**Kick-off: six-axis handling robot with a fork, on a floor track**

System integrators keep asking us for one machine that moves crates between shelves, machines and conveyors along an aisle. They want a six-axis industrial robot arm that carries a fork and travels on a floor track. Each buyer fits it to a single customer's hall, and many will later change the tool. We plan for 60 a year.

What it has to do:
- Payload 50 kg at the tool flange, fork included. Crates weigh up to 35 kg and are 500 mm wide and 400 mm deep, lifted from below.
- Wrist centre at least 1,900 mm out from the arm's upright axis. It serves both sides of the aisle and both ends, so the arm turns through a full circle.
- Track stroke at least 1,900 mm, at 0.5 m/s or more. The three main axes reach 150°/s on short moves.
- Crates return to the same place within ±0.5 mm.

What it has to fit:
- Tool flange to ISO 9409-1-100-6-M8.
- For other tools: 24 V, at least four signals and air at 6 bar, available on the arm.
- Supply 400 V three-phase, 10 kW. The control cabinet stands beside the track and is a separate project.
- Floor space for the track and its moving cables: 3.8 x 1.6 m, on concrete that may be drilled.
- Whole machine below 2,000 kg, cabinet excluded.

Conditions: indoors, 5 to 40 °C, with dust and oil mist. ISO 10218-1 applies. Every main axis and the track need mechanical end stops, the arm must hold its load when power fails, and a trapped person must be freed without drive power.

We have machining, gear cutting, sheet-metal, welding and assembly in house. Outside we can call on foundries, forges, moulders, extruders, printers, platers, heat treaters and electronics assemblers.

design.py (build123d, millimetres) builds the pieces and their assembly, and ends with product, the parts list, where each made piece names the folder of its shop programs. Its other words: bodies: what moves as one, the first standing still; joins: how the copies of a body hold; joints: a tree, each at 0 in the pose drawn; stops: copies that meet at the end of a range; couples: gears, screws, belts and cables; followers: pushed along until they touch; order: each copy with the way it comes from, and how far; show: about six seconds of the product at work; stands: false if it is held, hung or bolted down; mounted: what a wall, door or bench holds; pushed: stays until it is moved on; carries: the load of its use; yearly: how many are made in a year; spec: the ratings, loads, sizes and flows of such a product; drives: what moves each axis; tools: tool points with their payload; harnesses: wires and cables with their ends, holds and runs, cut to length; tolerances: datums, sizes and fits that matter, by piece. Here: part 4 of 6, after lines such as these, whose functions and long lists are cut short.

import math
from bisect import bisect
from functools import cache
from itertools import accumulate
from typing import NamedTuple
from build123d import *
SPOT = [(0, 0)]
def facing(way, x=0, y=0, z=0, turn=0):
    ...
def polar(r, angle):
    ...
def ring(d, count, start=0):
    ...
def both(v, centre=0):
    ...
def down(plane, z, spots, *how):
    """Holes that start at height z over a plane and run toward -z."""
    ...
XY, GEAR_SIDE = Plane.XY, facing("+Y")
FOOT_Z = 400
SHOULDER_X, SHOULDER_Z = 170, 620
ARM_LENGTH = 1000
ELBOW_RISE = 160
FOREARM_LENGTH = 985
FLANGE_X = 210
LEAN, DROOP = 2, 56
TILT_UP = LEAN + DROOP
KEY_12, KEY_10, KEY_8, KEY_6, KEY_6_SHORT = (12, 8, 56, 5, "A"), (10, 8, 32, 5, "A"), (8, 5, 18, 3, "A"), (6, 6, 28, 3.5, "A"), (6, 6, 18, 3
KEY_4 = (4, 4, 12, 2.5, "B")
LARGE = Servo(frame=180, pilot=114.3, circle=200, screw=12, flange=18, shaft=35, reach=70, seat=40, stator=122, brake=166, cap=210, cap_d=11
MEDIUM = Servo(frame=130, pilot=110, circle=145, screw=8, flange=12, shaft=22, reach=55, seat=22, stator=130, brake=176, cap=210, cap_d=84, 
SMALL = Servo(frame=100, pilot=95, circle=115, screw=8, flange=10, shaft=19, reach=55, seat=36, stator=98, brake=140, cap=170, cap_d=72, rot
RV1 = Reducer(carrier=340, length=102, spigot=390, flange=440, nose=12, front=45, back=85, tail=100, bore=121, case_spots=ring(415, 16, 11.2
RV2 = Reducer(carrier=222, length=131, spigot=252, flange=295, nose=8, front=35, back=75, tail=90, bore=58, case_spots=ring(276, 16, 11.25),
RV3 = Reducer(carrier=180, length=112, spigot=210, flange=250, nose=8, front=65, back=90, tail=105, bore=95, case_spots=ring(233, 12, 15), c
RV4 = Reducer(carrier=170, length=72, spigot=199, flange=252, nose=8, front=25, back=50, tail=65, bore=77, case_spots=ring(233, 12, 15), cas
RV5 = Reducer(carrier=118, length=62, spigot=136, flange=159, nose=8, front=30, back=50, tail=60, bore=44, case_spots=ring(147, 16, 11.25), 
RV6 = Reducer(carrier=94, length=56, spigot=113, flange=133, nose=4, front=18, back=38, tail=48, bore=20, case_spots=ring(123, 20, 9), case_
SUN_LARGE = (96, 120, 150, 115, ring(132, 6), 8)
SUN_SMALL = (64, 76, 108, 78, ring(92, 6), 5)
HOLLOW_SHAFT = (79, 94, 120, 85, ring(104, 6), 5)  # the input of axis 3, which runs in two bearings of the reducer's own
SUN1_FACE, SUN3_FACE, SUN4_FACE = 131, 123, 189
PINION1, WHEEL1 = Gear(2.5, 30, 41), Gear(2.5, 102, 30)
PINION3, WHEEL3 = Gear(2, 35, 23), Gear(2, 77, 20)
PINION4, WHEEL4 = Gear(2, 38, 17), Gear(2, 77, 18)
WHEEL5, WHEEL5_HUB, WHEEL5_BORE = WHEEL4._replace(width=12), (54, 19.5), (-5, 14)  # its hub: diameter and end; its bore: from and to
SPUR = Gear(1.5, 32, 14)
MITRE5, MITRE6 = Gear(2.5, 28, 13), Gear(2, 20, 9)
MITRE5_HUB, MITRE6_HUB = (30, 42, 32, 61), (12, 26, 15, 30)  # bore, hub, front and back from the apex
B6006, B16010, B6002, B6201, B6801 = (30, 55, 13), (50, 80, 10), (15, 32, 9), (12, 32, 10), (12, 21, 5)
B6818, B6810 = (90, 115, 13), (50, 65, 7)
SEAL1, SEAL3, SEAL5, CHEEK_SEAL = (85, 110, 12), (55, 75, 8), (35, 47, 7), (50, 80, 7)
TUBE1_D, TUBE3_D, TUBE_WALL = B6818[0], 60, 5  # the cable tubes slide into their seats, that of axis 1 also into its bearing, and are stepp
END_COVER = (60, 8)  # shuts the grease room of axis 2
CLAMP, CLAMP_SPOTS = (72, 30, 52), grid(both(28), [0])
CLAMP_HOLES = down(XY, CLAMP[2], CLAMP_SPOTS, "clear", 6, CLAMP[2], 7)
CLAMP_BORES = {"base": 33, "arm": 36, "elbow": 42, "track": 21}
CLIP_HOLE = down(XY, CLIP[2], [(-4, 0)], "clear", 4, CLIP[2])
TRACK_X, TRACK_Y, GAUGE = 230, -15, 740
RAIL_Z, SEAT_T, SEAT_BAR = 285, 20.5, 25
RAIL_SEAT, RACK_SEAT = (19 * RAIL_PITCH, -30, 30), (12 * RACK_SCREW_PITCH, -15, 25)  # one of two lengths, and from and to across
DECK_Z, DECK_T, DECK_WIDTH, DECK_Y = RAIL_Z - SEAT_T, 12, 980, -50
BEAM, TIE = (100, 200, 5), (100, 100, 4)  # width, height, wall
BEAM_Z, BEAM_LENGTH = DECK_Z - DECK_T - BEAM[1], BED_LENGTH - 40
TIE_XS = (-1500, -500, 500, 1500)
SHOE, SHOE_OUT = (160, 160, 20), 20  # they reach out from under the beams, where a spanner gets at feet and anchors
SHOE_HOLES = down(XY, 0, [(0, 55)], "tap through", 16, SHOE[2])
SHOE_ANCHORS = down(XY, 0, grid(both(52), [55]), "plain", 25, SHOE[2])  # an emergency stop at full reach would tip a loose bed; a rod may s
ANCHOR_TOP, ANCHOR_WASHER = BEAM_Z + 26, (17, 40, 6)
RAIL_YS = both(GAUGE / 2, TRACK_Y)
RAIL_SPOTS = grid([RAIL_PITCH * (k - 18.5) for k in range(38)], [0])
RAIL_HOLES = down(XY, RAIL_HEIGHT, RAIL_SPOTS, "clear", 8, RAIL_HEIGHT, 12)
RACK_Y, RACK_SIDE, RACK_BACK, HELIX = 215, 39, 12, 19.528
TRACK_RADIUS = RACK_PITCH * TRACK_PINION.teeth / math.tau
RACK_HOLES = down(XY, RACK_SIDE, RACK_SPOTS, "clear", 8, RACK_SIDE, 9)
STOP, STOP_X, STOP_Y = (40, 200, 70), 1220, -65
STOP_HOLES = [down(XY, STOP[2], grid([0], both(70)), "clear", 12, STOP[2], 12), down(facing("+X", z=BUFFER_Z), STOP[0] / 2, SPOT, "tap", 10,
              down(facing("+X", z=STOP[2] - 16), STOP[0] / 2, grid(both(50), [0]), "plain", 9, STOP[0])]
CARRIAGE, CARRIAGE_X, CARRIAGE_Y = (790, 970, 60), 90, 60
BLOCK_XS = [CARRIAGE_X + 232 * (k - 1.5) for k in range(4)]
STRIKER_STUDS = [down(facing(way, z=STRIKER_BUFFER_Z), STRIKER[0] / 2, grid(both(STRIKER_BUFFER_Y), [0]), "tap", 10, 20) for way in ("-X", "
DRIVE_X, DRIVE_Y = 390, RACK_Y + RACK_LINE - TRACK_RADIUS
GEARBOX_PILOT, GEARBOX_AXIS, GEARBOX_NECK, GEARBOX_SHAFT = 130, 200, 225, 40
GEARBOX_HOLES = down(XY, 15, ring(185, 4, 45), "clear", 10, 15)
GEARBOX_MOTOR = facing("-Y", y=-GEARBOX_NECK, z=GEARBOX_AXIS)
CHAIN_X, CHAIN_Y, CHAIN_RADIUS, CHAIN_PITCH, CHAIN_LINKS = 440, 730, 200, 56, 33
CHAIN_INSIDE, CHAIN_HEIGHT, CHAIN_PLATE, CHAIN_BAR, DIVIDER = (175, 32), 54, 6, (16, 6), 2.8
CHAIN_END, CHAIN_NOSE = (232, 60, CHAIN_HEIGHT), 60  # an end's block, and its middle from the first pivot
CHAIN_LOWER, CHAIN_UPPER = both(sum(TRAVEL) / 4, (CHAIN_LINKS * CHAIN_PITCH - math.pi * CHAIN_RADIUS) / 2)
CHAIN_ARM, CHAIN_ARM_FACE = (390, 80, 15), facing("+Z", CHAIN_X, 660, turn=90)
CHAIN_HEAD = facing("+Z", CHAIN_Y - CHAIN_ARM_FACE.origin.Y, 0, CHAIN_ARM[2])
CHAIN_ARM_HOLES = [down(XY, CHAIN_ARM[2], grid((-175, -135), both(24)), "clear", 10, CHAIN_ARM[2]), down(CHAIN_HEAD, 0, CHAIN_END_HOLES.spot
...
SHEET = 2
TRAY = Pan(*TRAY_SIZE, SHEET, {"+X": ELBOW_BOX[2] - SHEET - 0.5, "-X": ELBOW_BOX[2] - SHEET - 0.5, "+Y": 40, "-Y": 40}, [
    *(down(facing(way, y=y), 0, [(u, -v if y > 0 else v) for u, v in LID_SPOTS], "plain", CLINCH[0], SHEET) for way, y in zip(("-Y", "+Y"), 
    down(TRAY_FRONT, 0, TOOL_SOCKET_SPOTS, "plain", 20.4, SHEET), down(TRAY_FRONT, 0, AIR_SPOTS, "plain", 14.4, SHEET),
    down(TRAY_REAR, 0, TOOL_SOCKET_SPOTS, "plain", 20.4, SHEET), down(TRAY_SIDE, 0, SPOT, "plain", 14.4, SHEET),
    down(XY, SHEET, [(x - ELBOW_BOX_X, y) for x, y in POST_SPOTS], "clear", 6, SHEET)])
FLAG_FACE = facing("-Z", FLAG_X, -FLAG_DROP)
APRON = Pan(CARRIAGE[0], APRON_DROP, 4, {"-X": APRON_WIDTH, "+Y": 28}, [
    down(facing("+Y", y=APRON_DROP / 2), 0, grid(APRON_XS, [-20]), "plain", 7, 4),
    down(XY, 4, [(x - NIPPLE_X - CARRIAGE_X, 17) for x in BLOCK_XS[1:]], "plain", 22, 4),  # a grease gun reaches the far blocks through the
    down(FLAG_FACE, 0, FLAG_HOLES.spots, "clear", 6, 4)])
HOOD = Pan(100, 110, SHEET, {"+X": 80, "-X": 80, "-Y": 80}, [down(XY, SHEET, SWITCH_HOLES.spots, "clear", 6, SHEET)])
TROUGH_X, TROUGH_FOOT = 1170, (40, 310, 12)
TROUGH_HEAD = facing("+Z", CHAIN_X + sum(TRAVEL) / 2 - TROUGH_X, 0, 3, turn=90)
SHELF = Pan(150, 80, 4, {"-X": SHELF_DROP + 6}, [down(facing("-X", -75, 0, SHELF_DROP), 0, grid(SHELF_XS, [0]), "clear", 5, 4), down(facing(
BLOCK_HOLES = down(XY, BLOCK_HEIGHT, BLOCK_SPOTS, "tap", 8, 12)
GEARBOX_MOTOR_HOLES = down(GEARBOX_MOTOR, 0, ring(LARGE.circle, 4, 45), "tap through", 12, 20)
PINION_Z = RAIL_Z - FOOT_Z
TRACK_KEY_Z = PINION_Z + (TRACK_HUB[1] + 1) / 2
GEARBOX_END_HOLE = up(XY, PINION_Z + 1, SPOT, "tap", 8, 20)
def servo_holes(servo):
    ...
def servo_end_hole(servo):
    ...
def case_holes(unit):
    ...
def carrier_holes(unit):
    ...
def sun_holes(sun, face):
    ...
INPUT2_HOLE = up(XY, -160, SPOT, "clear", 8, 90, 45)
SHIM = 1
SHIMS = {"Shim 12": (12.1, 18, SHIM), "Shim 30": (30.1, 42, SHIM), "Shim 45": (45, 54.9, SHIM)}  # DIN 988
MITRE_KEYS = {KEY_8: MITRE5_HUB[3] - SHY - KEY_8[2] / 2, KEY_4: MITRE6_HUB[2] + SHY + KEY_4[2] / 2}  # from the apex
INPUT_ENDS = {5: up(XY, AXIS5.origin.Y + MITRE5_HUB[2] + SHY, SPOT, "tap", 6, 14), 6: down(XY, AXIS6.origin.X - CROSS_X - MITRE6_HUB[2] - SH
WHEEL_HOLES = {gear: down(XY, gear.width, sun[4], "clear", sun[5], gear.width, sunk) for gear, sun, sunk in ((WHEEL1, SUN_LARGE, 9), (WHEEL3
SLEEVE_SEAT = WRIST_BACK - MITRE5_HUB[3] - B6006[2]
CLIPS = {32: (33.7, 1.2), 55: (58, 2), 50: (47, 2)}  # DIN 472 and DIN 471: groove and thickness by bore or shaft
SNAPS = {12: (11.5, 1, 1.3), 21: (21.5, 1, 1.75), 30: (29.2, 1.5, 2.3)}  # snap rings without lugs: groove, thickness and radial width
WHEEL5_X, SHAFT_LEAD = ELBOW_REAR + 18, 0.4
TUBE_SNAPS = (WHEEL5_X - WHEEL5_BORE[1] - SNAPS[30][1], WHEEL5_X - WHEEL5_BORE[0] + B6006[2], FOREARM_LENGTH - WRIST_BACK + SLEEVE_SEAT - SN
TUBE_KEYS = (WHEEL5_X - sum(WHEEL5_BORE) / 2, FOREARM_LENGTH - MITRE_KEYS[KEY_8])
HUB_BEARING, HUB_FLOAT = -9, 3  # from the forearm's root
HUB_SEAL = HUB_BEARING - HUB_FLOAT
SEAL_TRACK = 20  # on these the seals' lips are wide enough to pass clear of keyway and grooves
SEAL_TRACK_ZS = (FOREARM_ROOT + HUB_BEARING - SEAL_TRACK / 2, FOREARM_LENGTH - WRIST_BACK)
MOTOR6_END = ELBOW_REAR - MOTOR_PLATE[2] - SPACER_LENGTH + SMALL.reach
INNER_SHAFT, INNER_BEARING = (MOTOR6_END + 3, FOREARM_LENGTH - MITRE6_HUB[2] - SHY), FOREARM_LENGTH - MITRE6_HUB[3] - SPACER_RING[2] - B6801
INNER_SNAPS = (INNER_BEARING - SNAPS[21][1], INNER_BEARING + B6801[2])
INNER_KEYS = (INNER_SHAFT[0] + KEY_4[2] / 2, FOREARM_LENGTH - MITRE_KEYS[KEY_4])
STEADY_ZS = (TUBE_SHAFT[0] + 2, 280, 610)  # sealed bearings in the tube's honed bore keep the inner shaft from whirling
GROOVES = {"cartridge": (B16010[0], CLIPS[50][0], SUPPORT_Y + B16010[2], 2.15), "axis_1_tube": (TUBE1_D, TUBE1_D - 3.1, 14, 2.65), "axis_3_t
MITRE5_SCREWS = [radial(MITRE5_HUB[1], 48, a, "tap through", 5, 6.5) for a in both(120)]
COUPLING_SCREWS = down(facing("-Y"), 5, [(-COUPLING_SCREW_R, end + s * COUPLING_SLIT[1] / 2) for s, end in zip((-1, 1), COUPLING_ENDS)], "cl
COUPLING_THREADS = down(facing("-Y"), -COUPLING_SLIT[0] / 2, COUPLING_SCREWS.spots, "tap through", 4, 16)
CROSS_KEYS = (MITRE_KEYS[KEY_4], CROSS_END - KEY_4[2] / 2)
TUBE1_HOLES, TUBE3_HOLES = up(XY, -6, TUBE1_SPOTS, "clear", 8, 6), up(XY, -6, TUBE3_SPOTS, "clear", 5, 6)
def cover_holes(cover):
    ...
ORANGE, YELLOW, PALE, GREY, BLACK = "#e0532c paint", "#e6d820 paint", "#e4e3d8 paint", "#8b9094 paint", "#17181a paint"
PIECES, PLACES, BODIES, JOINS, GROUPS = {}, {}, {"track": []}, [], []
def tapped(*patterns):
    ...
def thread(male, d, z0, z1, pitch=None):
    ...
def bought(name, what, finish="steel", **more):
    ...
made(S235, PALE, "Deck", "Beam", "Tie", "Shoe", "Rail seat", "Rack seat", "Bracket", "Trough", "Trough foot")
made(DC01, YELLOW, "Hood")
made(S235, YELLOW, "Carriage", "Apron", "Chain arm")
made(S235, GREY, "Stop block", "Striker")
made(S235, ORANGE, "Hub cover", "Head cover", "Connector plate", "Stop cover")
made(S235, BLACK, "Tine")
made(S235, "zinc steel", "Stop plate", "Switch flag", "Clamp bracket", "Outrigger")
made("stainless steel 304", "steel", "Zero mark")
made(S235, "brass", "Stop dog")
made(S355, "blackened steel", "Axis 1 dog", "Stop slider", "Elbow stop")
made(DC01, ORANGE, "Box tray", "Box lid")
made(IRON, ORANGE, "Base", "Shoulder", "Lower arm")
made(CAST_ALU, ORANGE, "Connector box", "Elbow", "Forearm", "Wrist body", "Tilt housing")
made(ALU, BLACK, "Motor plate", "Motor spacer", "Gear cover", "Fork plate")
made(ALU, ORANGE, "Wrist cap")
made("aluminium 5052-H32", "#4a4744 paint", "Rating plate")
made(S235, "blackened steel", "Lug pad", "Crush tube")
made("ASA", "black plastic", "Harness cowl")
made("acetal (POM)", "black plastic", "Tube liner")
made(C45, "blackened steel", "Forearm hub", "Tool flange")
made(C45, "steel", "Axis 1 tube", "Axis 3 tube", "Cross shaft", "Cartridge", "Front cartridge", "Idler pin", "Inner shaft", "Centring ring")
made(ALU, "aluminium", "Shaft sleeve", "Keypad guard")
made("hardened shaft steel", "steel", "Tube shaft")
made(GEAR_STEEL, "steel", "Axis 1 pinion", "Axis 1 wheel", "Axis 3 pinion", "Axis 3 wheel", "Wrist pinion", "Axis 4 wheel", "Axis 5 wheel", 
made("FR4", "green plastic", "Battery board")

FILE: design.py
SERVOS = {LARGE: ("Large", "4.4 kW 28.4 N m 20 A, 180 frame, 4500 rpm top", 43, 21000), MEDIUM: ("Elbow", "2.4 kW 11.5 N m 8.1 A, 130 frame, 4500 rpm top", 16, 10000),
          SMALL: ("Wrist", "1.3 kW 4.1 N m 3.3 A, 100 frame, 5000 rpm top", 8, 4800)}
for servo, (size, rating, holding, grams) in SERVOS.items():
    for part, share in (("stator", 0.56), ("rotor", 0.26), ("brake", 0.15), ("encoder", 0.03)):
        bought(f"{size} motor {part}", f"AC servo motor 400 V {rating}, with oil seal, 24 V brake {holding} N m and absolute encoder", "steel" if part == "rotor" else BLACK, grams=round(grams * share))
    PIECES[f"{size} motor rotor"]["threads"] = tapped(servo_end_hole(servo))
    bought(f"{size} motor O-ring", "O-ring NBR 70, cord 1.5", "black rubber", material="rubber NBR")

REDUCERS = {1: (RV1, "hollow cycloidal reducer RV-320C", 35.61, 79500), 2: (RV2, "cycloidal reducer RV-380N", 139, 44000),
            3: (RV3, "hollow cycloidal reducer Sumitomo Fine Cyclo F2CF-C45, rated 1275 N m, peak 3188 N m, with its hollow input shaft in two bearings", 59, 32000),
            4: (RV4, "hollow cycloidal reducer RV-100C", 36.75, 19500), 5: (RV5, "cycloidal reducer size 42, gearhead with its input shaft in two bearings and a through-bolted carrier", 41, 6300),
            6: (RV6, "cycloidal reducer size 25, gearhead with its input shaft in two bearings", 81, 3800)}
SUNS = {1: (SUN_LARGE, SUN1_FACE), 3: (HOLLOW_SHAFT, SUN3_FACE), 4: (SUN_SMALL, SUN4_FACE)}
for k, (unit, kind, ratio, grams) in REDUCERS.items():
    kind = f"{kind}, {ratio}:1, with {'taper-roller' if unit is RV3 else 'angular-contact'} main bearings and oil seal"
    bought(f"Axis {k} reducer case", kind, "blackened steel", grams=round(0.36 * grams))
    bought(f"Axis {k} reducer carrier", kind, grams=round(0.6 * grams), threads=tapped(carrier_holes(unit)) if k != 5 else [])
    bought(f"Axis {k} reducer input", kind, grams=round((0.06 if k in SUNS else 0.03) * grams), threads=tapped(sun_holes(*SUNS[k]) if k in SUNS else INPUT_ENDS[k]) if k != 2 else [])
    bought(f"Axis {k} O-ring", f"O-ring NBR 70, {unit.spigot - 4} x 2", "black rubber", material="rubber NBR")
    if unit.face_ring:
        bought(f"Axis {k} face O-ring", f"O-ring NBR 70, {unit.face_ring - 2} x 2", "black rubber", material="rubber NBR")
for k, d in ((1, TUBE1_D), (3, TUBE3_D)):
    bought(f"Axis {k} tube O-ring", f"O-ring NBR 70, {d - 4} x 2", "black rubber", material="rubber NBR")
bought("End cover", "rubber-coated sealing cap {} x {}".format(*END_COVER), "black rubber", material="rubber NBR")

GUIDE, GEARBOX = "profile rail guide size 35, HGR35 rail with HGH35HA blocks", "right-angle planetary gearbox size 140, 10:1"
bought("Rail", GUIDE, grams=18900)
bought("Guide block", GUIDE, "dark grey paint", grams=1920, threads=tapped(BLOCK_HOLES))
bought("Rack", "helical rack and pinion set, module 4, quality 6, 3000 long", grams=32000)
bought("Track pinion", "helical rack and pinion set, module 4, quality 6, 3000 long", grams=1650)
bought("Gearbox case", GEARBOX, BLACK, grams=18000, threads=tapped(GEARBOX_MOTOR_HOLES))
bought("Gearbox output", GEARBOX, grams=7000, threads=tapped(GEARBOX_END_HOLE))
bought("Gearbox input", GEARBOX, grams=2500)
bought("Limit switch", "inductive limit switch 24 V, PNP, normally closed, 8 mm range, with moulded lead", "black plastic", material="PBT-GF30", grams=220)
CHAIN = "energy chain, {} x {} inside, radius {}, {} links of {}, with opening crossbars, dividers and two ends with strain relief".format(*CHAIN_INSIDE, CHAIN_RADIUS, CHAIN_LINKS, CHAIN_PITCH)
for name in ("Energy chain", "Chain end"):
    bought(name, CHAIN, "black plastic", material="PA6-GF30")
bought("Cable clip", "screw-on cable clip 4.5", "black plastic", material="PA6")
bought("Guard hose", "corrugated conduit, nominal width 36", "black plastic", material="PA6")
bought("Buffer", "polyurethane buffer 40 x 50 with M10 stud", "light grey rubber", material="TPU", grams=90, threads=thread(True, 10, 0, -16))
bought("Striker buffer", "polyurethane buffer 50 x 50 with M10 stud", "light grey rubber", material="TPU", grams=140, threads=thread(True, 10, 0, -16))
bought("Axis 1 buffer", "polyurethane buffer {} x {} x {}, 90 Shore A, with a bonded steel face".format(*SLIDER_BUFFER), "black rubber", material="TPU")
bought("Dog dowel", "hardened dowel pin ISO 8734 {} m6 x {}".format(*DOG1_PIN))
for k, size in BUFFERS.items():
    bought(f"Axis {k} buffer", "polyurethane buffer {} x {} x {}, 90 Shore A".format(*size), "black rubber", material="TPU")
bought("Levelling foot", "machine levelling foot M16 x 60", "zinc steel", threads=thread(True, 16, 16, 75))
bought("Floor anchor", "bonded anchor rod M16 x 200", "zinc steel", threads=thread(True, 16, 0, ANCHOR_TOP))
bought("Washer M16", "heavy washer DIN 7349, 17 x 40 x 6", "zinc steel")
PIECES |= {f"Washer M{d}": {"bought": f"ISO7089 M{d}", "finish": "blackened steel"} for d in WASHERS}
PIECES |= {"Nut M16": {"bought": "ISO4032 M16"}, "Clinch nut": {"bought": "CLINCH M4"}}
BEARINGS = {B6818: "6818", B6810: "6810", B6006: "6006-2RS", B16010: "16010-2RS C4", B6002: "6002", B6201: "6201", B6801: "6801-2RS"}
for bearing, number in BEARINGS.items():
    for part in ("inner", "outer"):
        bought(f"Bearing {number.split('-')[0]} {part} ring", f"deep groove ball bearing {number}, {bearing[0]} x {bearing[1]} x {bearing[2]}")
for seal in (SEAL1, SEAL3, SEAL5, CHEEK_SEAL):
    bought(f"Lip seal {seal[0]}", "radial shaft seal DIN 3760 {} x {} x {}".format(*seal), "black rubber", material="rubber NBR")
for bore in CLIPS:
    bought(f"Circlip {bore}", f"circlip DIN {472 if CLIPS[bore][0] > bore else 471} {bore} x {CLIPS[bore][1]}", "blackened steel", material="spring steel", flexible=True)
for size, (groove, t, _) in SNAPS.items():
    bought(f"Snap ring {size}", f"snap ring (circlip without lugs) {'SB' if groove > size else 'SW'} {size} x {t}", "blackened steel", material="spring steel", flexible=True)
for key in (KEY_12, KEY_10, KEY_8, KEY_6, KEY_6_SHORT, KEY_4):
    bought("Key {}x{}x{}".format(*key), "parallel key DIN 6885 {4} {0} x {1} x {2}".format(*key))
END_WASHERS = {"End washer 50": (9, 50, 6), "End washer 38": (6.6, 38, 5), "End washer 28": (6.6, 28, 5), "End washer 18": (6.4, 18, 1.6), "End washer 16": (4.3, 16, 2)}
LOCK_WASHERS = {5: (5.3, 10, 1), 6: (6.4, 11, 1)}
for d in LOCK_WASHERS:
    bought(f"Lock washer M{d}", f"serrated lock washer DIN 6798 A, M{d}", "zinc steel")
bought("Seal track", f"hardened inner ring IR {B6006[0]} x {SEAL5[0]} x {SEAL_TRACK}, ground without lead for shaft seals")
bought("Dog screw", "set screw with dog point, ISO 4028 M5 x 8", "blackened steel", threads=thread(True, 5, 0, -6))
bought("Spacer ring", "ground spacer ring 12 x 16 x 5")
for name, (bore, outside, _) in SHIMS.items():
    bought(name, f"pack of shim rings DIN 988 {bore:.0f} x {outside:.0f}, chosen in steps of 0.05")
for name, sizes in END_WASHERS.items():
    bought(name, "shaft end washer {} x {} x {}".format(*sizes))
POSTS = {"Box post": (6, POST_LENGTH), "Board post": (3, 12)}
for name, (d, length) in POSTS.items():
    bought(name, f"hexagon spacer M{d} x {length}, male-female", "zinc steel", threads=thread(True, d, 0, -round(1.6 * d)) + thread(False, d, length, length - 2.2 * d))
for size, bore in CLAMP_BORES.items():
    bought(f"Harness clamp {size}", f"two-piece cable clamp, bore {bore}", "black plastic", material="PA6")
bought("Grease plug", "socket screw plug M10 with bonded seal", "zinc steel", threads=thread(True, 10, 0, -8))
bought("Drain fitting", "push-in fitting M10 for 10 mm hose, with hexagon socket", "nickel", material="brass C360", threads=thread(True, 10, 0, -8))
bought("Power socket", "heavy-duty panel socket, size 24B, two levers, modular, 500 V: 8 crimp contacts of 40 A, 32 of 16 A and leading PE", "grey paint", material="aluminium A380", grams=340)
bought("Signal socket", "heavy-duty EMC panel socket, size 16B, two levers, 72 crimp contacts, 250 V 10 A", "grey paint", material="aluminium A380", grams=240)
bought("Brake keypad", "keypad, 24 V: seven sealed push buttons, each with a diode, in series with an enabling button", "black plastic", material="PA6", grams=60)
bought("Tool socket", "circular panel socket, 8 pins, M20 x 1.5", "nickel", material="brass C360", threads=thread(True, 20, 0, -14, 1.5))
bought("Air fitting", "self-sealing push-in bulkhead fitting for 6 mm hose, M14 x 1", "brass", material="brass C360", threads=thread(True, 14, 0, -14, 1))
bought("Gland", "cable gland M20 x 1.5", "black plastic", material="PA6", threads=thread(True, 20, 0, -14, 1.5))
for d, pitch in ((14, 1), (20, 1.5)):
    bought(f"Lock nut M{d}", f"lock nut M{d} x {pitch}", "nickel", material="brass C360", threads=thread(False, d, 0, 4, pitch))

# ---------------------------------------------------------------- places, in the order of assembly
# Cap screws are 12.9. All screws and plugs are set with medium thread lock, which also seals those that break into a grease room.
# In or on aluminium they are tightened less: M5 to 5 N m, M6 to 9, M8 to 22 and M10 to 45. The inner shaft's end screw, which clamps against a snap ring, gets 1.5.
# Liquid gasket seals the flat joints that have no O-ring: motor plate, spacer, sleeve, cartridges, gear cover and the carrier of axis 5. It and the grease are not drawn

FOOT = Pos(0, 0, FOOT_Z) * Rot(0, 0, 180)
ARM = FOOT * Pos(SHOULDER_X, 0, SHOULDER_Z) * Rot(0, LEAN, 0)
ELBOW = ARM * Pos(0, 0, ARM_LENGTH) * Rot(0, DROOP, 0)
SHAFTS = ELBOW * facing("+X", z=ELBOW_RISE).location
ROOT = SHAFTS * Pos(0, 0, FOREARM_ROOT)
WRIST = ELBOW * Pos(FOREARM_LENGTH, 0, ELBOW_RISE)
TILT = WRIST * Rot(0, -TILT_UP, 0)
TOOL = TILT * facing("+X", FLANGE_X).location
TABLE, FLIP, BACK = Pos(0, 0, FOOT_Z), Rot(180, 0, 0), (0, 0, -1)


def point(at, x=0, y=0, z=0):
    return [round(v, 4) for v in (at * Pos(x, y, z)).position]


def way(at, direction=(0, 0, 1)):
    return [round(v, 7) for v in (at * Pos(*direction)).position - at.position]


def lift(z):
    return Pos(0, 0, z)


def spots(at, holes):
    return [at * holes.face.location * Pos(u, v, -holes.sunk) for u, v in holes.spots]


def put(name, body, *places, side=(0, 0, 1), travel=80):
    """Places copies of a piece on a body; they come from that side of the first one."""
    first = len(PLACES.setdefault(name, [])) + 1
    PLACES[name] += places
    names = [f"{name}-{first + k}" for k in range(len(places))]
    BODIES.setdefault(body, []).extend(names)
    return {"put": names, "from": way(places[0], side), "travel": travel}


def together(*steps):
    return {**steps[0], "put": [name for step in steps for name in step["put"]]}


def group(name, at, side, travel, *steps):
    GROUPS.append({"group": name, "steps": list(steps)})
    return {"put": ["@" + name], "from": way(at, side), "travel": travel}


def last(name):
    return f"{name}-{len(PLACES[name])}"


def joined(how, step, *others):
    JOINS.extend([name, other, how] for name in step["put"] for other in others)
    return step


def screws(body, at, holes, length):
    name = f"Screw M{holes.size}x{length}"
    PIECES[name] = {"bought": f"ISO4762 M{holes.size}x{length}", "finish": "blackened steel"}
    return put(name, body, *(p for frame in (at if isinstance(at, list) else [at]) for p in spots(frame, holes)), travel=length + holes.sunk + 10)


def washers(body, at, holes):
    """Washers on these holes, and the holes as they lie on top of them."""
    return put(f"Washer M{holes.size}", body, *spots(at, holes), travel=240), holes._replace(face=holes.face.offset(WASHERS[holes.size][2]))


def without(holes, taken):
    """A reducer's case holes, less those whose screws also hold a stop."""
    return holes._replace(spots=[(u, v) for u, v in holes.spots if (u, -v) not in taken])


def screws_aslant(body, at, holes, length, start, washer=False):
    """Four pairs under an overhang: each is brought over its holes from the side."""
    for out in ring(300, 4, start):
        pair = holes._replace(spots=sorted(holes.spots, key=lambda spot: math.dist(spot, out))[:2])
        aslant = {"path": [way(at, (0, 0, length + holes.sunk + 10)), way(at, (*out, 0))]}
        if washer:
            step, pair = washers(body, at, pair)
            yield step | aslant
        yield screws(body, at, pair, length) | aslant


def dowel_in(host, body, at, d, length):
    PIECES[f"Dowel {d}x{length}"] = {"bought": f"ISO2338 {d}x{length}"}
    return joined("press", put(f"Dowel {d}x{length}", body, at, travel=length + 10), host)


def clocking_pin(host, body, at, holes, length, pilot=(0, 0)):
    d, (u, v) = round(holes.size), holes.spots[0]
    bought(name := f"Diamond pin {d}x{length}", f"diamond locating pin {d} m6 x {length}, hardened and ground")
    clocked = spots(at, holes)[0] * lift(-holes.depth) * Rot(0, 0, math.degrees(math.atan2(v - pilot[1], u - pilot[0])))
    return joined("glue", put(name, body, clocked, travel=length + 10), host)


def dowels(host, body, at, patterns, length):
    """A pressed dowel locates. A diamond pin, turned square to it and set in retaining compound, clocks, and lets the holes' distance stray by 0.18."""
    pair = patterns["dowel"], patterns["diamond pin"]
    return dowel_in(host, body, spots(at, pair[0])[0] * lift(-pair[0].depth), round(pair[0].size), length), clocking_pin(host, body, at, pair[1], length, pair[0].spots[0])


LUG = 1  # a ring terminal


def earth_point(body, at, holes, length):
    """A screw and a lock washer that clamp nothing but an earth wire's ring."""
    on_ring = spots(at, holes)[0] * lift(LUG)
    return put(f"Lock washer M{holes.size}", body, on_ring, travel=10), screws(body, on_ring, down(XY, LOCK_WASHERS[holes.size][2], SPOT, "clear", holes.size, 0), length)


def plugs(body, at, *patterns):
    return [put("Grease plug", body, *spots(at, holes), travel=15) for holes in patterns]


def in_groove(name):
    return lift(GROOVES[name][2] + GROOVES[name][3] / 2)


def key_in(body, shaft, d, z, key):
    return put("Key {}x{}x{}".format(*key), body, shaft * Pos(d / 2 - key[3], 0, z), side=(1, 0, 0), travel=12)


def bearing_on(bearing, inner, outer, at, side=(0, 0, 1), travel=80):
    name = f"Bearing {BEARINGS[bearing].split('-')[0]}"
    return together(put(f"{name} inner ring", inner, at, side=side, travel=travel), put(f"{name} outer ring", outer, at))


def pressed(step, inner=None, outer=None, how="press"):
    JOINS.extend([name, other, how] for name, other in zip(step["put"], (inner, outer)) if other)
    return step


def end_screw(body, at, washer, d, length):
    return put(washer, body, at), screws(body, at, down(XY, END_WASHERS[washer][2], SPOT, "clear", d, 0), length)


def meshed(at, gear, mate_at, mate, touch):
    """The place of a gear turned into its mate's teeth, and how it turns for one turn of the mate."""
    own, other = ((frame.inverse() * Pos(*touch)).position for frame in (at, mate_at))
    sense = math.copysign(1, Vector(way(at, (-own.Y, own.X, 0))).dot(Vector(way(mate_at, (-other.Y, other.X, 0)))))
    phase = 180 + sense * math.degrees(math.atan2(other.Y, other.X)) * mate.teeth
    return at * Rot(0, 0, (math.degrees(math.atan2(own.Y, own.X)) - phase / gear.teeth) % (360 / gear.teeth)), sense * mate.teeth / gear.teeth


def spur_mesh(at, gear, mate_at, mate):
    return meshed(at, gear, mate_at, mate, (at.position + mate_at.position) / 2)


def mitre_mesh(at, mate_at, gear):
    return meshed(at, gear, mate_at, gear, at.position + Vector(way(at)) + Vector(way(mate_at)))


MOTORS = {}


def motor(axis, servo, body, at, rotor_at, travel, gearing, screw_length):
    """A servo with its O-ring, key and gear, built aside, then its four screws."""
    size, rotor = SERVOS[servo][0], f"{axis} rotor"
    unit = together(put(f"{size} motor stator", body, at), put(f"{size} motor rotor", rotor, rotor_at), put(f"{size} motor brake", body, at), put(f"{size} motor encoder", body, at))
    MOTORS[axis] = (servo, at, unit["put"])
    steps = unit, put(f"{size} motor O-ring", body, at * lift(-3), side=BACK), key_in(rotor, rotor_at, servo.shaft, servo.seat / 2 - servo.reach, servo.key)
    return group(f"{axis} motor", at, (0, 0, 1), travel, *steps, *gearing(rotor)), screws(body, at, servo_holes(servo), screw_length)


def pinion_on(name, servo, rotor_at, pinion_at=None):
    end = rotor_at * lift(-servo.reach - 1)
    fixing = ("End washer 50", 8, 25) if servo is LARGE else ("End washer 28", 6, 20)
    return lambda rotor: (put(name, rotor, pinion_at or end, side=(0, 0, 1 if pinion_at else -1)), *end_screw(rotor, end * FLIP, *fixing))


def reducer(k, at, case, carrier, driven=None, input_at=None, carrier_at=None):
    unit, carrier_at = REDUCERS[k][0], carrier_at or at
    yield together(put(f"Axis {k} reducer case", case, at), put(f"Axis {k} reducer carrier", carrier, carrier_at), *([put(f"Axis {k} reducer input", driven, input_at or at)] if driven else []))
    yield put(f"Axis {k} O-ring", case, at * lift((unit.back + unit.tail) / 2), travel=160)
    if unit.face_ring:
        yield put(f"Axis {k} face O-ring", carrier, carrier_at * lift(0.8), side=BACK)


CLAMPS = {}


def clamp_on(hold, size, body, at):
    steps = put(f"Harness clamp {size}", body, at, travel=30), screws(body, at, CLAMP_HOLES, 55)
    CLAMPS[hold] = {"by": steps[0]["put"][0], "after": steps[1]["put"][0], "at": point(at, z=CLAMP[2] / 2), "along": way(at, (0, -1, 0))}
    return steps


def through_wall(name, d, body, wall, *places):
    return put(name, body, *places, travel=30), put(f"Lock nut M{d}", body, *(at * lift(-wall - 4) for at in places), side=BACK, travel=20)


# Track
DECK = Pos(TRACK_X, DECK_Y, DECK_Z)
RAILS, RACK = [Pos(TRACK_X, y, RAIL_Z) for y in RAIL_YS], Pos(TRACK_X, RACK_Y, RAIL_Z)
STOPS = [Pos(x, STOP_Y, DECK_Z) * Rot(0, 0, a) for x, a in zip(both(STOP_X, TRACK_X), (0, 180))]
DRIVE = TABLE * Pos(DRIVE_X, DRIVE_Y)
DRIVE_SHAFT, TRACK_MOTOR = DRIVE * Rot(0, 0, 90 + math.degrees((DRIVE_X - TRACK_X) / TRACK_RADIUS)), DRIVE * GEARBOX_MOTOR.location
APRON_AT = facing("-Y", CARRIAGE_X, APRON_Y, FOOT_Z - CARRIAGE[2] - APRON_DROP / 2).location
SWITCHES = [Pos(x, SWITCH_Y, BRACKET_Z) * Rot(0, 0, a) for x, a in zip(SWITCH_XS, (0, 180))]
CLIPS_AT = [Pos(x, BRACKET_Y, BRACKET_Z) * Rot(0, 0, 90) for x in (HOOD_X, SWITCH_XS[1])]
HOOD_AT, TROUGH_AT, CHAIN_ARM_AT = Pos(HOOD_X, SWITCH_Y, BRACKET_Z), Pos(TROUGH_X, CHAIN_Y, TROUGH_FOOT[2]), TABLE * CHAIN_ARM_FACE.location
CHAIN_FIXED, CHAIN_MOVING = TROUGH_AT * TROUGH_HEAD.location, CHAIN_ARM_AT * CHAIN_HEAD.location
CHAIN_BEND = Pos(CHAIN_X + CHAIN_NOSE + CHAIN_UPPER, CHAIN_Y, CHAIN_FIXED.position.Z + CHAIN_HEIGHT / 2 + CHAIN_RADIUS)
COVERED = [spot for spot in RAIL_SPOTS if BLOCK_XS[0] - 90 < TRACK_X + spot[0] < BLOCK_XS[-1] + 90]
SHOES = [[Pos(TRACK_X + x, y, BEAM_Z) * Rot(0, 0, a) * Pos(0, SHOE_OUT) for x in TIE_XS] for y, a in zip(RAIL_YS, (180, 0))]
ANCHORS = [spot for row in SHOES for at in row for spot in spots(at, SHOE_ANCHORS)]
ORDER = [
    put("Floor anchor", "track", *(at * lift(-BEAM_Z) for at in ANCHORS)),  # these are set on site, by a template, long after the robot is built
    group("bed", DECK, (0, 0, 1), 100,
          put("Beam", "track", *(Pos(TRACK_X, y, BEAM_Z) for y in RAIL_YS)),
          joined("weld", put("Tie", "track", *(Pos(TRACK_X + x, TRACK_Y, DECK_Z - DECK_T - TIE[1]) * Rot(0, 0, 90) for x in TIE_XS), travel=150), "Beam-1", "Beam-2"),  # MIG fillets
          *(joined("weld", put("Shoe", "track", *row, side=BACK), f"Beam-{k + 1}") for k, row in enumerate(SHOES)),
          joined("weld", put("Bracket", "track", *(Pos(x, BRACKET_Y, BRACKET_Z - BRACKET[1]) * Rot(0, 0, 90) for x in (*SWITCH_XS, HOOD_X)), side=(1, 0, 0)), "Beam-2"),
          joined("weld", put("Deck", "track", DECK), "Beam-1", "Beam-2"),
          *(joined("weld", put("Rail seat", "track", *(at * Pos(x) for at in RAILS)), "Deck-1") for x in both(RAIL_SEAT[0] / 2)),
          *(joined("weld", put("Rack seat", "track", RACK * Pos(x)), "Deck-1") for x in both(RACK_SEAT[0] / 2)),
          put("Levelling foot", "track", *(spots(at, SHOE_HOLES)[0] * lift(-BEAM_Z) for at in PLACES["Shoe"]), side=BACK)),
    put("Washer M16", "track", *ANCHORS, travel=40), put("Nut M16", "track", *(at * lift(ANCHOR_WASHER[2]) for at in ANCHORS), travel=40),
    *(BED_EARTH := earth_point("track", CLIPS_AT[0] * lift(-BRACKET[1]), BRACKET_HOLES[2], 12)),
    together(put("Rail", "track", *RAILS), put("Guide block", "carriage", *(Pos(x, y, RAIL_Z) * Rot(0, 0, a) for y, a in zip(RAIL_YS, (0, 180)) for x in BLOCK_XS))),
    screws("track", RAILS, RAIL_HOLES._replace(spots=[spot for spot in RAIL_SPOTS if spot not in COVERED]), 30),
    screws("track", RAILS, RAIL_HOLES._replace(spots=COVERED), 30) | {"aside": {name: [950, 0, 0] for name in BODIES["carriage"]}},
    put("Rack", "track", RACK), screws("track", RACK, RACK_HOLES, 40),
    put("Stop block", "track", *STOPS), screws("track", STOPS, STOP_HOLES[0], 70),
    put("Buffer", "track", *(spots(at, STOP_HOLES[1])[0] for at in STOPS), travel=30),
    put("Limit switch", "track", *SWITCHES), screws("track", SWITCHES, SWITCH_HOLES, 25),
    put("Cable clip", "track", *CLIPS_AT), screws("track", CLIPS_AT, CLIP_HOLE, 12),
    put("Box post", "track", *(HOOD_AT * Pos(*spot) for spot in SWITCH_HOLES.spots)),
    put("Hood", "track", HOOD_AT * lift(POST_LENGTH + SHEET) * FLIP, side=BACK, travel=120), screws("track", HOOD_AT * lift(POST_LENGTH), HOOD.holes[0], 12),
    put("Trough foot", "track", *(Pos(TROUGH_X + x, CHAIN_Y) for x in (TROUGH_HEAD.origin.X + 590 * k for k in range(3))), side=(0, 1, 0)),
    joined("weld", put("Trough", "track", TROUGH_AT), *(f"Trough foot-{k + 1}" for k in range(3))),

    group("carriage", TABLE, (0, 0, 1), 200,
          put("Carriage", "carriage", TABLE),
          put("Striker", "carriage", TABLE * Pos(CARRIAGE_X, STOP_Y, -CARRIAGE[2]), side=BACK), screws("carriage", TABLE, CARRIAGE_HOLES["striker"], 65),
          *(put("Striker buffer", "carriage", *spots(PLACES["Striker"][0], holes), travel=30) for holes in STRIKER_STUDS),
          put("Apron", "carriage", APRON_AT, side=(0, -1, 0)), screws("carriage", TABLE * lift(-APRON.t), CARRIAGE_HOLES["apron"], 12),
          put("Switch flag", "carriage", APRON_AT * FLAG_FACE.location), screws("carriage", APRON_AT * FLAG_FACE.location * lift(-APRON.t), FLAG_HOLES, 12),
          *dowels("Carriage-1", "carriage", TABLE, CARRIAGE_HOLES, 30)),
    screws("carriage", TABLE, CARRIAGE_HOLES["blocks"], 60),
    put("Chain arm", "carriage", CHAIN_ARM_AT), screws("carriage", CHAIN_ARM_AT, CHAIN_ARM_HOLES[0], 30),
    group("track gearbox", DRIVE, (0, 0, 1), 150,
          together(put("Gearbox case", "carriage", DRIVE), put("Gearbox output", "track pinion", DRIVE_SHAFT), put("Gearbox input", "track rotor", TRACK_MOTOR)),
          key_in("track pinion", DRIVE_SHAFT, GEARBOX_SHAFT, TRACK_KEY_Z, KEY_12),
          pressed(put("Track pinion", "track pinion", DRIVE_SHAFT * lift(PINION_Z), side=BACK), "Gearbox output-1"),
          *end_screw("track pinion", DRIVE_SHAFT * lift(PINION_Z) * FLIP, "End washer 50", 8, 25))
    | {"lead": -math.tau * TRACK_RADIUS / math.tan(math.radians(HELIX)), "at": point(DRIVE)},
    screws("carriage", DRIVE, GEARBOX_HOLES, 30),
    *motor("track", LARGE, "carriage", TRACK_MOTOR, TRACK_MOTOR, 100, lambda rotor: (), 35),
]

# Base and shoulder
AT1, AT2, AT3, AT4, AT5, AT6 = (frame * axis.location for frame, axis in ((FOOT, AXIS1), (FOOT, AXIS2), (ELBOW, AXIS3), (ELBOW, AXIS4), (WRIST, AXIS5), (TILT, AXIS6)))
ROTOR1, RATIO1 = spur_mesh(FOOT * MOTOR1.location, PINION1, AT1, WHEEL1)
ROTOR2, TUBE1 = FOOT * MOTOR2.location, FOOT * lift(DRUM_ROOF)
PANEL = FOOT * BOX_FACE.location * lift(BOX_DEPTH)
SOCKETS, KEYPAD = [PANEL * Pos(*spot, PLATE_T) for spot, *_ in TRUNK_SOCKETS.values()], PANEL * Pos(*KEYPAD_AT, PLATE_T)
BOARD_PLACE = PANEL * Pos(*BOARD_AT, -POSTS["Board post"][1]) * FLIP
DOG1_AT, SLIDER_AT, COWL_AT = AT1 * lift(RV1.front) * FLIP, FOOT * SLIDER_FLOOR.location, FOOT * COWL_FACE.location
SHELF_AT = FOOT * facing("-Z", 0, NECK_Y - BOX_RIM - SHELF.t + SHELF.length / 2, SHELF_Z, turn=-90).location
ORDER += [
    group("base and shoulder", FOOT, (0, 0, 1), 400,
          put("Shoulder", "shoulder", FOOT),
          joined("press", put("Lip seal 85", "shoulder", FOOT * lift(ROOF_Z + 10) * FLIP, travel=200), "Shoulder-1"),
          group("axis 1 reducer", AT1, BACK, 200,
                *reducer(1, AT1, "shoulder", "carriage", "axis 1 input"),
                group("axis 1 wheel", AT1, (0, 0, 1), 40, put("Axis 1 wheel", "axis 1 input", AT1 * lift(SUN1_FACE)),
                      pressed(bearing_on(B6818, "carriage", "axis 1 input", AT1 * lift(SUN1_FACE + 3), BACK), outer="Axis 1 wheel-1")),
                screws("axis 1 input", AT1 * lift(SUN1_FACE), WHEEL_HOLES[WHEEL1], 30)),
          screws("shoulder", AT1, without(case_holes(RV1), DOG1_SPOTS), 60),
          joined("press", put("Dog dowel", "shoulder", *(DOG1_AT * Pos(*spot, -DOG1_PIN[1] / 2) for spot in DOG1_PINS.spots)), "Axis 1 reducer case-1"),
          put("Axis 1 dog", "shoulder", DOG1_AT), screws("shoulder", DOG1_AT, DOG1_HOLES, 70),
          group("base", FOOT, BACK, 80,
                put("Base", "carriage", FOOT),
                joined("glue", put("Crush tube", "carriage", *(SLIDER_AT * Rot(0, 0, a) * Pos(polar(SLIDER_R, CRUSH_HALF)[0], 0, CRUSH_TUBE[0] / 2) for a in both(CRUSH_ANGLE))), "Base-1"),  # with silicone, against rattling
                group("stop slider", SLIDER_AT, (0, 0, 1), 60, put("Stop slider", "stop slider", SLIDER_AT),
                      *(joined("glue", put("Axis 1 buffer", "stop slider", SLIDER_AT * end.location), "Stop slider-1") for end in SLIDER_ENDS))),
          screws("carriage", FOOT, BASE_HOLES["carrier"], 50),
          group("axis 1 tube", FOOT, BACK, 500, put("Axis 1 tube", "carriage", TUBE1), put("Axis 1 tube O-ring", "carriage", TUBE1 * in_groove("axis_1_tube"), travel=220),
                joined("press", put("Tube liner", "carriage", TUBE1, travel=230), "Axis 1 tube-1")),
          screws("carriage", TUBE1, TUBE1_HOLES, 20), *plugs("carriage", FOOT, BASE_HOLES["outlet"]),
          put("Drain fitting", "carriage", *spots(FOOT, BASE_HOLES["grease"]), travel=15),
          put("Drain fitting", "carriage", FOOT * OUTLET.location * lift(-OUTLET_BOSS[1]) * FLIP) | {"path": [way(FOOT, (20, 0, 0)), [0, 0, -200]]}),
    *screws_aslant("carriage", FOOT, BASE_HOLES["foot"], 50, 45),
    *(ARM_EARTH := earth_point("carriage", FOOT, BASE_HOLES["earth"], 12)),
    put("Connector box", "carriage", FOOT, side=(0, -1, 0)), screws("carriage", FOOT, BOX_HOLES["base"], 25),
    *through_wall("Air fitting", 14, "carriage", BOX_WALL, FOOT * AIR_FACE.location),
    *plugs("shoulder", FOOT, SHOULDER_HOLES["grease 1"], SHOULDER_HOLES["grease 2"]),
    group("axis 2 reducer", AT2, BACK, 200, *reducer(2, AT2, "shoulder", "lower arm", carrier_at=ARM * ARM_HUB.location)),
    screws("shoulder", AT2, case_holes(RV2), 60),
    *motor("axis 2", LARGE, "shoulder", ROTOR2, ROTOR2, 250, lambda rotor: (put("Axis 2 reducer input", rotor, ROTOR2, side=BACK), screws(rotor, ROTOR2, INPUT2_HOLE, 60)), 35),
    *motor("axis 1", LARGE, "shoulder", FOOT * MOTOR1.location, ROTOR1, 150, pinion_on("Axis 1 pinion", LARGE, ROTOR1), 35),
    put("Stop cover", "shoulder", FOOT * WINDOW_FACE.location, travel=20), screws("shoulder", FOOT * WINDOW_FACE.location, STOP_COVER_HOLES, 12),
]

# Lower arm
HUB_LID, HEAD_LID, TUBE3 = (ARM * axis.location * lift(-z) * turned_over for axis, z, turned_over in ((ARM_HUB, HUB[1], FLIP), (ARM_HEAD, HEAD_END[1], FLIP), (CARRIER3, HEAD_END[3], Pos())))
DOGS = [ARM * face.location * lift(-DOG_SUNK) for face in DOG_FACES]
for lug in LUGS:
    ORDER += [put("Lug pad", "shoulder", FOOT * lug.location, travel=10), screws("shoulder", FOOT * lug.location, PAD_HOLES, 12)]
ORDER += [
    joined("glue", put("Rating plate", "shoulder", FOOT * RATING_FACE.location), "Shoulder-1"),
    *(joined("glue", put("Axis 2 buffer", "shoulder", FOOT * face.location * facing("+X" if s < 0 else "-X", s * STOP_SIDE, DOG_RS[2], -BUFFERS[2][1] / 2).location, side=(0, -s, 0)), "Shoulder-1") for s, face in STOPS2),
    group("lower arm", ARM, (0, -1, 0), 80, put("Lower arm", "lower arm", ARM), joined("press", put("End cover", "lower arm", ARM * ARM_HUB.location * lift(-END_COVER[1] - 1)), "Lower arm-1")),
    screws("lower arm", ARM, ARM_HOLES["hub"], 50),
    put("Hub cover", "lower arm", HUB_LID), screws("lower arm", HUB_LID, cover_holes(HUB_COVER), 12),
    put("Stop plate", "lower arm", ARM * STOP_FACE.location), screws("lower arm", ARM * STOP_FACE.location, STOP_PLATE_HOLES, 12),
    put("Stop dog", "lower arm", *DOGS), screws("lower arm", DOGS, DOG_HOLES, 45),
    joined("glue", put("Zero mark", "shoulder", FOOT * Pos(SHOULDER_X, 0, SHOULDER_Z) * ZERO_MARKS[0].location), "Shoulder-1"),
    joined("glue", put("Zero mark", "lower arm", ARM * ZERO_MARKS[1].location), "Lower arm-1"),
]

# Elbow and forearm
MITRE_AT5, MITRE_AT6 = WRIST * facing("-Y").location, TILT * facing("+X", CROSS_X).location
TUBE_END, RATIO_TUBE = mitre_mesh(WRIST * facing("-X").location, MITRE_AT5, MITRE5)
INPUT4 = TUBE_END * lift(FOREARM_LENGTH - AXIS4.origin.X)  # tooth behind tooth with the wheel of axis 5, so that the pinion slides through both
ROTOR3, RATIO3 = spur_mesh(ELBOW * MOTOR3.location, PINION3, AT3, WHEEL3)
ELBOW_STOP_AT = ELBOW * ELBOW_STOP_FACE.location
ORDER += [
    group("elbow", ELBOW, (0, 1, 0), 100,
          put("Elbow", "elbow", ELBOW),
          joined("press", put("Lip seal 55", "elbow", ELBOW * facing("-Y", y=MOTOR3.origin.Y).location, travel=200), "Elbow-1"),
          group("axis 3 reducer", AT3, BACK, 120,
                *reducer(3, AT3, "elbow", "lower arm", "axis 3 input", AT3, ARM * CARRIER3.location),
                put("Axis 3 wheel", "axis 3 input", AT3 * lift(SUN3_FACE)), screws("axis 3 input", AT3 * lift(SUN3_FACE), WHEEL_HOLES[WHEEL3], 20)),
          screws("elbow", AT3, without(case_holes(RV3), ELBOW_STOP_SPOTS), 40),
          put("Elbow stop", "elbow", ELBOW_STOP_AT), screws("elbow", ELBOW_STOP_AT, ELBOW_STOP_HOLES, 45),
          *(joined("glue", put("Axis 3 buffer", "elbow", ELBOW_STOP_AT * face.location * facing("+Y" if s < 0 else "-Y", DOG_RS[3], s * STOP_SIDE, ELBOW_STOP_T / 2).location, side=(0, s, 0)), "Elbow stop-1") for s, face in STOPS3),
          group("axis 4 reducer", AT4, BACK, 200, *reducer(4, AT4, "elbow", "forearm", "axis 4 input", INPUT4)),
          screws("elbow", AT4, case_holes(RV4), 40),
          put("Axis 4 wheel", "axis 4 input", INPUT4 * lift(SUN4_FACE)), screws("axis 4 input", INPUT4 * lift(SUN4_FACE), WHEEL_HOLES[WHEEL4], 20)),
    screws("lower arm", ARM, ARM_HOLES["head"], 45),
    group("axis 3 tube", TUBE3, BACK, 260, put("Axis 3 tube", "lower arm", TUBE3), put("Axis 3 tube O-ring", "lower arm", TUBE3 * in_groove("axis_3_tube"), travel=220)),
    screws("lower arm", TUBE3, TUBE3_HOLES, 16),
    put("Head cover", "lower arm", HEAD_LID), screws("lower arm", HEAD_LID, cover_holes(HEAD_COVER), 12),
    put("Forearm hub", "forearm", ROOT), screws("forearm", ROOT, HUB_HOLES["carrier"], 45),
    joined("press", put("Lip seal 35", "forearm", ROOT * lift(HUB_SEAL) * FLIP, side=BACK), "Forearm hub-1"),
    clocking_pin("Forearm hub-1", "forearm", ROOT, HUB_HOLES["pin"], 20),
]

# Wrist: each gear is turned to mesh with the one before it, from the reducers back to the motors
CARTRIDGES = [WRIST * GEAR_SIDE.location, TILT * GEAR_SIDE.location * Pos(CROSS_X)]
CROSS2, RATIO_CROSS2 = mitre_mesh(CARTRIDGES[1], MITRE_AT6, MITRE6)
IDLER, RATIO_IDLER = spur_mesh(TILT * GEAR_SIDE.location * Pos(CROSS_X / 2), SPUR, CROSS2, SPUR)
CROSS1, RATIO_CROSS1 = spur_mesh(CARTRIDGES[0], SPUR, IDLER, SPUR)
INNER_END, RATIO_INNER = mitre_mesh(WRIST * facing("-X").location, CROSS1, MITRE6)
TUBE_AT, INNER_AT = (end * lift(FOREARM_LENGTH) * FLIP for end in (TUBE_END, INNER_END))
SLEEVE = WRIST * facing("+X", -WRIST_BACK).location
CAP, COVER = TILT * AXIS5.location * lift(RV5.back), TILT * GEAR_SIDE.location * Pos(GEAR_COVER_X, 0, CHEEK_OUT)


def small_mitre(body, apex, shim="Shim 12"):
    return (put(shim, body, apex * lift(MITRE6_HUB[3]), side=BACK), key_in(body, apex, MITRE6_HUB[0], MITRE_KEYS[KEY_4], KEY_4), put("Small mitre gear", body, apex, side=BACK),
            *end_screw(body, apex * lift(MITRE6_HUB[2]) * FLIP, "End washer 16", 4, 10))


def cartridge(k, name, holes, body, at, shaft_at):
    shaft = f"cross shaft {k}"
    return group(f"cartridge {k}", at, (0, 0, 1), 120,
                 put(name, body, at),
                 group(shaft, at, (0, 0, 1), 100,
                       put("Cross shaft", shaft, shaft_at),
                       *(pressed(bearing_on(B6002, shaft, body, at * lift(z), (0, 0, s)), last("Cross shaft")) for z, s in zip(CROSS_BEARINGS, (-1, 1)))),
                 put("Circlip 32", body, at * lift(CROSS_BEARINGS[1] + B6002[2] + 0.1)),
                 key_in(shaft, shaft_at, MITRE6_HUB[0], CROSS_KEYS[1], KEY_4),
                 *small_mitre(shaft, shaft_at)), screws(body, at, holes, 12)


bought("Large mitre gear", "hardened mitre gear, module 2.5, 28 teeth, keyed bore 30", threads=tapped(*MITRE5_SCREWS))
bought("Small mitre gear", "hardened mitre gear, module 2, 20 teeth, keyed bore 12")
bought("Coupling", "metal bellows coupling 10 N m, 40 x 50, keyed clamping hubs 19 and 12, for 0.2 radial and 1 axial", grams=120, threads=tapped(COUPLING_THREADS))
WRIST_WASHERS, WRIST_SCREWS = washers("forearm", WRIST, WRIST_HOLES["forearm"])
ORDER += [
    # The shafts stand out of the forearm's root, and enter the hub's seal in plain view
    group("forearm", SHAFTS, (0, 0, 1), 340,
          put("Forearm", "forearm", ROOT), clocking_pin("Forearm-1", "forearm", ROOT, FOREARM_HOLES["pin"], 20),
          group("wrist", SHAFTS, (0, 0, 1), 1000,
                put("Wrist body", "forearm", WRIST), *plugs("forearm", WRIST, WRIST_HOLES["grease"]),
                group("long shafts", SHAFTS, BACK, 160,
                      put("Inner shaft", "inner shaft", INNER_AT),
                      *(pressed(bearing_on(B6801, "inner shaft", "tube shaft", SHAFTS * lift(z), BACK, 700), "Inner shaft-1", how="glue") for z in STEADY_ZS[::-1]),
                      put("Snap ring 12", "inner shaft", SHAFTS * lift(INNER_SNAPS[0])),
                      put("Tube shaft", "tube shaft", TUBE_AT, side=BACK, travel=1100),
                      put("Snap ring 21", "tube shaft", SHAFTS * lift(INNER_SNAPS[0])),
                      pressed(bearing_on(B6801, "inner shaft", "tube shaft", SHAFTS * lift(INNER_BEARING)), "Inner shaft-1", how="glue"),
                      put("Snap ring 21", "tube shaft", SHAFTS * lift(INNER_SNAPS[1])),
                      joined("glue", put("Seal track", "tube shaft", SHAFTS * lift(SEAL_TRACK_ZS[1]), travel=340), "Tube shaft-1"),
                      put("Snap ring 30", "tube shaft", SHAFTS * lift(TUBE_SNAPS[2])),
                      pressed(bearing_on(B6006, "tube shaft", "forearm", SLEEVE * lift(SLEEVE_SEAT)), "Tube shaft-1", how="glue"),
                      put("Shim 45", "forearm", SLEEVE * lift(SLEEVE_SEAT - SHIM), side=BACK, travel=1050),
                      pressed(put("Shaft sleeve", "forearm", SLEEVE, side=BACK, travel=1050), "Wrist body-1"),
                      put("Shim 45", "forearm", SLEEVE * lift(SLEEVE_SEAT + B6006[2])), put("Circlip 55", "forearm", SLEEVE * lift(SLEEVE_SEAT + B6006[2] + SHIM)),
                      pressed(put("Lip seal 35", "forearm", SLEEVE * lift(-6), side=BACK, travel=950), "Shaft sleeve-1"),
                      pressed(bearing_on(B6006, "tube shaft", "forearm", ROOT * lift(HUB_BEARING), BACK, 340), "Tube shaft-1", how="glue"),
                      joined("glue", put("Seal track", "tube shaft", SHAFTS * lift(SEAL_TRACK_ZS[0]), side=BACK, travel=340), "Tube shaft-1"),
                      key_in("tube shaft", TUBE_AT, B6006[0], TUBE_KEYS[1], KEY_8) | {"path": [way(TUBE_AT, (4, 0, 0)), way(TUBE_AT, (0, 0, 40))]},
                      put("Large mitre gear", "tube shaft", TUBE_END, side=BACK),
                      *(put("Dog screw", "tube shaft", *spots(TUBE_END, holes), travel=11) for holes in MITRE5_SCREWS),
                      *small_mitre("inner shaft", INNER_END, "Spacer ring"),
                      key_in("inner shaft", INNER_AT, B6801[0], INNER_KEYS[0], KEY_4))),
          WRIST_WASHERS, screws("forearm", WRIST, WRIST_SCREWS, 35) | {"travel": 240}),
    *screws_aslant("forearm", ROOT, FOREARM_HOLES["root"], 40, 0, washer=True),
    put("Tilt housing", "hand", TILT, side=(1, 0, 0), travel=220),
    *cartridge(1, "Cartridge", CARTRIDGE_HOLES, "forearm", CARTRIDGES[0], CROSS1),
    pressed(bearing_on(B16010, "forearm", "hand", CARTRIDGES[0] * lift(SUPPORT_Y)), "Cartridge-1"),  # its outer ring floats: the reducer alone locates the hand
    put("Circlip 50", "forearm", CARTRIDGES[0] * lift(SUPPORT_Y + B16010[2])),
    joined("press", put("Lip seal 50", "hand", TILT * GEAR_SIDE.location * lift(CHEEK_FLOOR - CHEEK_SEAL[2])), "Tilt housing-1"),  # flush with the gear room's floor, its lip toward the grease
    clocking_pin("Wrist body-1", "forearm", WRIST, WRIST_HOLES["carrier pin"], 20),
    group("axis 5 reducer", AT5, (0, 0, 1), 100,
          *reducer(5, TILT * AXIS5.location, "hand", "forearm", "axis 5 input", AT5, AT5),
          put("Shim 30", "axis 5 input", MITRE_AT5 * lift(MITRE5_HUB[3]), side=BACK),
          key_in("axis 5 input", MITRE_AT5, MITRE5_HUB[0], MITRE_KEYS[KEY_8], KEY_8) | {"path": [way(MITRE_AT5, (4, 0, 0)), way(MITRE_AT5, (0, 0, -40))]},
          put("Large mitre gear", "axis 5 input", MITRE_AT5, side=BACK), *end_screw("axis 5 input", MITRE_AT5 * lift(MITRE5_HUB[2]) * FLIP, "End washer 38", 6, 16)),
    screws("forearm", AT5, carrier_holes(RV5), 70),
    put("Wrist cap", "hand", CAP), screws("hand", CAP, CAP_HOLES[0], 45), *plugs("hand", CAP, CAP_HOLES[1]), *plugs("hand", TILT, TILT_HOLES["grease"]),
    *cartridge(2, "Front cartridge", FRONT_CARTRIDGE_HOLES, "hand", CARTRIDGES[1], CROSS2),
    clocking_pin("Tilt housing-1", "hand", TILT, TILT_HOLES["case pin"], 16),
    group("axis 6 reducer", AT6, BACK, 100,
          *reducer(6, AT6, "hand", "flange", "axis 6 input"),
          *small_mitre("axis 6 input", MITRE_AT6)),
    screws("hand", AT6, case_holes(RV6), 30),
    put("Tool flange", "flange", TOOL), screws("flange", TOOL, FLANGE_HOLES["carrier"], 16),
    put("Idler pin", "hand", IDLER * lift(CHEEK_FLOOR)),
    group("idler", IDLER, (0, 0, 1), 60,
          put("Wrist idler", "idler", IDLER * lift(SPUR_Y)), pressed(bearing_on(B6201, "hand", "idler", IDLER * lift(SPUR_Y + 2)), "Idler pin-1", "Wrist idler-1"),
          put("Circlip 32", "idler", IDLER * lift(SPUR_Y + 2 + B6201[2]))),
    *end_screw("hand", IDLER * lift(SPUR_Y + 2 + B6201[2]), "End washer 18", 6, 30),
    *(step for shaft, at in (("cross shaft 1", CROSS1), ("cross shaft 2", CROSS2))
      for step in (put("Wrist spur", shaft, at * lift(SPUR_Y)), *end_screw(shaft, at * lift(SPUR_Y + SPUR.width), "End washer 16", 4, 10))),
    put("Gear cover", "hand", COVER), screws("hand", COVER, GEAR_COVER_HOLES, 16),
]

# The four motors at the elbow
PLATE_AT, WHEEL5_AT = ELBOW * REAR.location, TUBE_AT * lift(WHEEL5_X) * FLIP
SPACER = PLATE_AT * lift(MOTOR_PLATE[2])
MOTOR4, MOTOR5, MOTOR6 = SPACER * Pos(*MOTOR4_SPOT) * Rot(0, 0, -90), SPACER * Pos(*MOTOR5_SPOT) * Rot(0, 0, -90), SPACER * lift(SPACER_LENGTH) * Rot(0, 0, 180)
ROTOR4, RATIO4 = spur_mesh(MOTOR4, PINION4, INPUT4, WHEEL4)
ROTOR5, RATIO5 = spur_mesh(MOTOR5, PINION4, TUBE_END, WHEEL4)
ROTOR6 = INNER_AT * lift(MOTOR6_END - SMALL.reach) * FLIP
TRAY_AT = ELBOW * Pos(ELBOW_BOX_X, 0, ELBOW_BOX_Z)
OUTRIGGER_AT = FOOT * RIM_CLAMP.location * OUTRIGGER_FOOT.location.inverse()
GUARD_HOSE_AT = ELBOW * Pos(ELBOW_CLAMP.offset(CLAMP[2] / 2).origin) * Rot(0, 0, -90 - GUARD_SLANT)
ORDER += [
    # The outer rings of these two bearings slide, as the warm forearm grows 0.3 more than the tube shaft
    put("Snap ring 30", "tube shaft", SHAFTS * lift(TUBE_SNAPS[1]), side=BACK),
    pressed(bearing_on(B6006, "tube shaft", "axis 4 input", SHAFTS * lift(TUBE_SNAPS[1]) * FLIP), "Tube shaft-1", how="glue"),
    key_in("tube shaft", TUBE_AT, B6006[0], TUBE_KEYS[0], KEY_8),
    group("axis 5 wheel", WHEEL5_AT, (0, 0, 1), 60, put("Axis 5 wheel", "tube shaft", WHEEL5_AT), pressed(bearing_on(B6810, "tube shaft", "elbow", WHEEL5_AT * lift(WHEEL5_HUB[1])), "Axis 5 wheel-1")),
    put("Snap ring 30", "tube shaft", WHEEL5_AT * lift(WHEEL5_BORE[1])),
    joined("clamp", put("Coupling", "inner shaft", ROTOR6), "Inner shaft-1", "Wrist motor rotor-1"), screws("inner shaft", ROTOR6, COUPLING_SCREWS._replace(spots=COUPLING_SCREWS.spots[1:]), 12),
    *dowels("Elbow-1", "elbow", ELBOW, ELBOW_HOLES, 20),
    put("Motor plate", "elbow", PLATE_AT), screws("elbow", PLATE_AT, MOTOR_PLATE_HOLES["housing"], 20),
    *plugs("elbow", PLATE_AT, MOTOR_PLATE_HOLES["grease"]), *plugs("elbow", ELBOW, ELBOW_HOLES["grease"], ELBOW_HOLES["drain"]),
    put("Motor spacer", "elbow", SPACER),
    *motor("axis 6", SMALL, "elbow", MOTOR6, ROTOR6, 120, lambda rotor: (), 90),
    screws("inner shaft", ROTOR6, COUPLING_SCREWS._replace(spots=COUPLING_SCREWS.spots[:1]), 12) | {"travel": 65}, *plugs("elbow", SPACER, SPACER_ACCESS[0]),
    *motor("axis 4", SMALL, "elbow", MOTOR4, ROTOR4, 200, pinion_on("Wrist pinion", SMALL, ROTOR4), 25),
    *motor("axis 5", SMALL, "elbow", MOTOR5, ROTOR5, 200, pinion_on("Wrist pinion", SMALL, ROTOR5, ROTOR5 * lift(SMALL.seat - SMALL.reach) * FLIP), 25),
    *motor("axis 3", MEDIUM, "elbow", ELBOW * MOTOR3.location, ROTOR3, 250, pinion_on("Axis 3 pinion", MEDIUM, ROTOR3), 25),
    put("Box post", "elbow", *spots(ELBOW, ELBOW_HOLES["posts"])),
    group("tray", TRAY_AT, (0, 0, 1), 80, put("Box tray", "elbow", TRAY_AT),
          *(joined("press", put("Clinch nut", "elbow", *(at * lift(-SHEET) * FLIP for at in spots(TRAY_AT, holes))) | {"path": [way(TRAY_AT, -20 * holes.face.z_dir), way(TRAY_AT, (0, 0, 120))]}, "Box tray-1")
            for holes in TRAY.holes[:2])),
    screws("elbow", TRAY_AT, TRAY.holes[-1], 12),
    *through_wall("Tool socket", 20, "elbow", SHEET, *spots(TRAY_AT, TRAY.holes[2])), *through_wall("Air fitting", 14, "elbow", SHEET, *spots(TRAY_AT, TRAY.holes[3])),
    *through_wall("Gland", 20, "elbow", SHEET, *spots(TRAY_AT, TRAY.holes[4])), *through_wall("Air fitting", 14, "elbow", SHEET, *spots(TRAY_AT, TRAY.holes[5])),
    # The arm's harness is drawn in here. Its first clamp is closed on the bracket in front of the box, and goes in with it; the others follow up the arm
    group("base clamp", FOOT, (0, -1, 0), 330, put("Clamp bracket", "carriage", SHELF_AT), *clamp_on("base", "base", "carriage", SHELF_AT * SHELF.holes[1].face.location)),
    screws("carriage", SHELF_AT, SHELF.holes[0], 12),
    put("Harness cowl", "shoulder", COWL_AT) | {"path": [way(COWL_AT, (0, 0, 10)), way(COWL_AT, (80, -10, 35)), way(COWL_AT, (20, 0, 200))]}, screws("shoulder", COWL_AT, COWL_HOLES, 12),
    put("Box post", "shoulder", *spots(FOOT, SHOULDER_HOLES["dome clamp"]), travel=20),
    *clamp_on("dome", "base", "shoulder", FOOT * DOME_CLAMP.location * lift(POST_LENGTH)),
    put("Outrigger", "shoulder", OUTRIGGER_AT, travel=20), screws("shoulder", OUTRIGGER_AT, OUTRIGGER_HOLES["foot"], 16), *clamp_on("outrigger", "arm", "shoulder", OUTRIGGER_AT * OUTRIGGER_HEAD.location),
    *clamp_on("arm low", "arm", "lower arm", ARM * ARM_CLAMPS[0].location), *clamp_on("arm high", "arm", "lower arm", ARM * ARM_CLAMPS[1].location),
    group("elbow clamp", ELBOW, (0, 1, 0), 200, (ELBOW_CLAMPING := clamp_on("elbow", "elbow", "elbow", ELBOW * ELBOW_CLAMP.location))[0],
          joined("clamp", put("Guard hose", "elbow", GUARD_HOSE_AT, side=BACK, travel=20), "Harness clamp elbow-1")), ELBOW_CLAMPING[1],
    put("Box lid", "elbow", TRAY_AT * lift(ELBOW_BOX[2]) * FLIP, side=BACK, travel=120),
    *(screws("elbow", TRAY_AT, holes._replace(face=holes.face.offset(SHEET), size=4), 8) for holes in TRAY.holes[:2]),
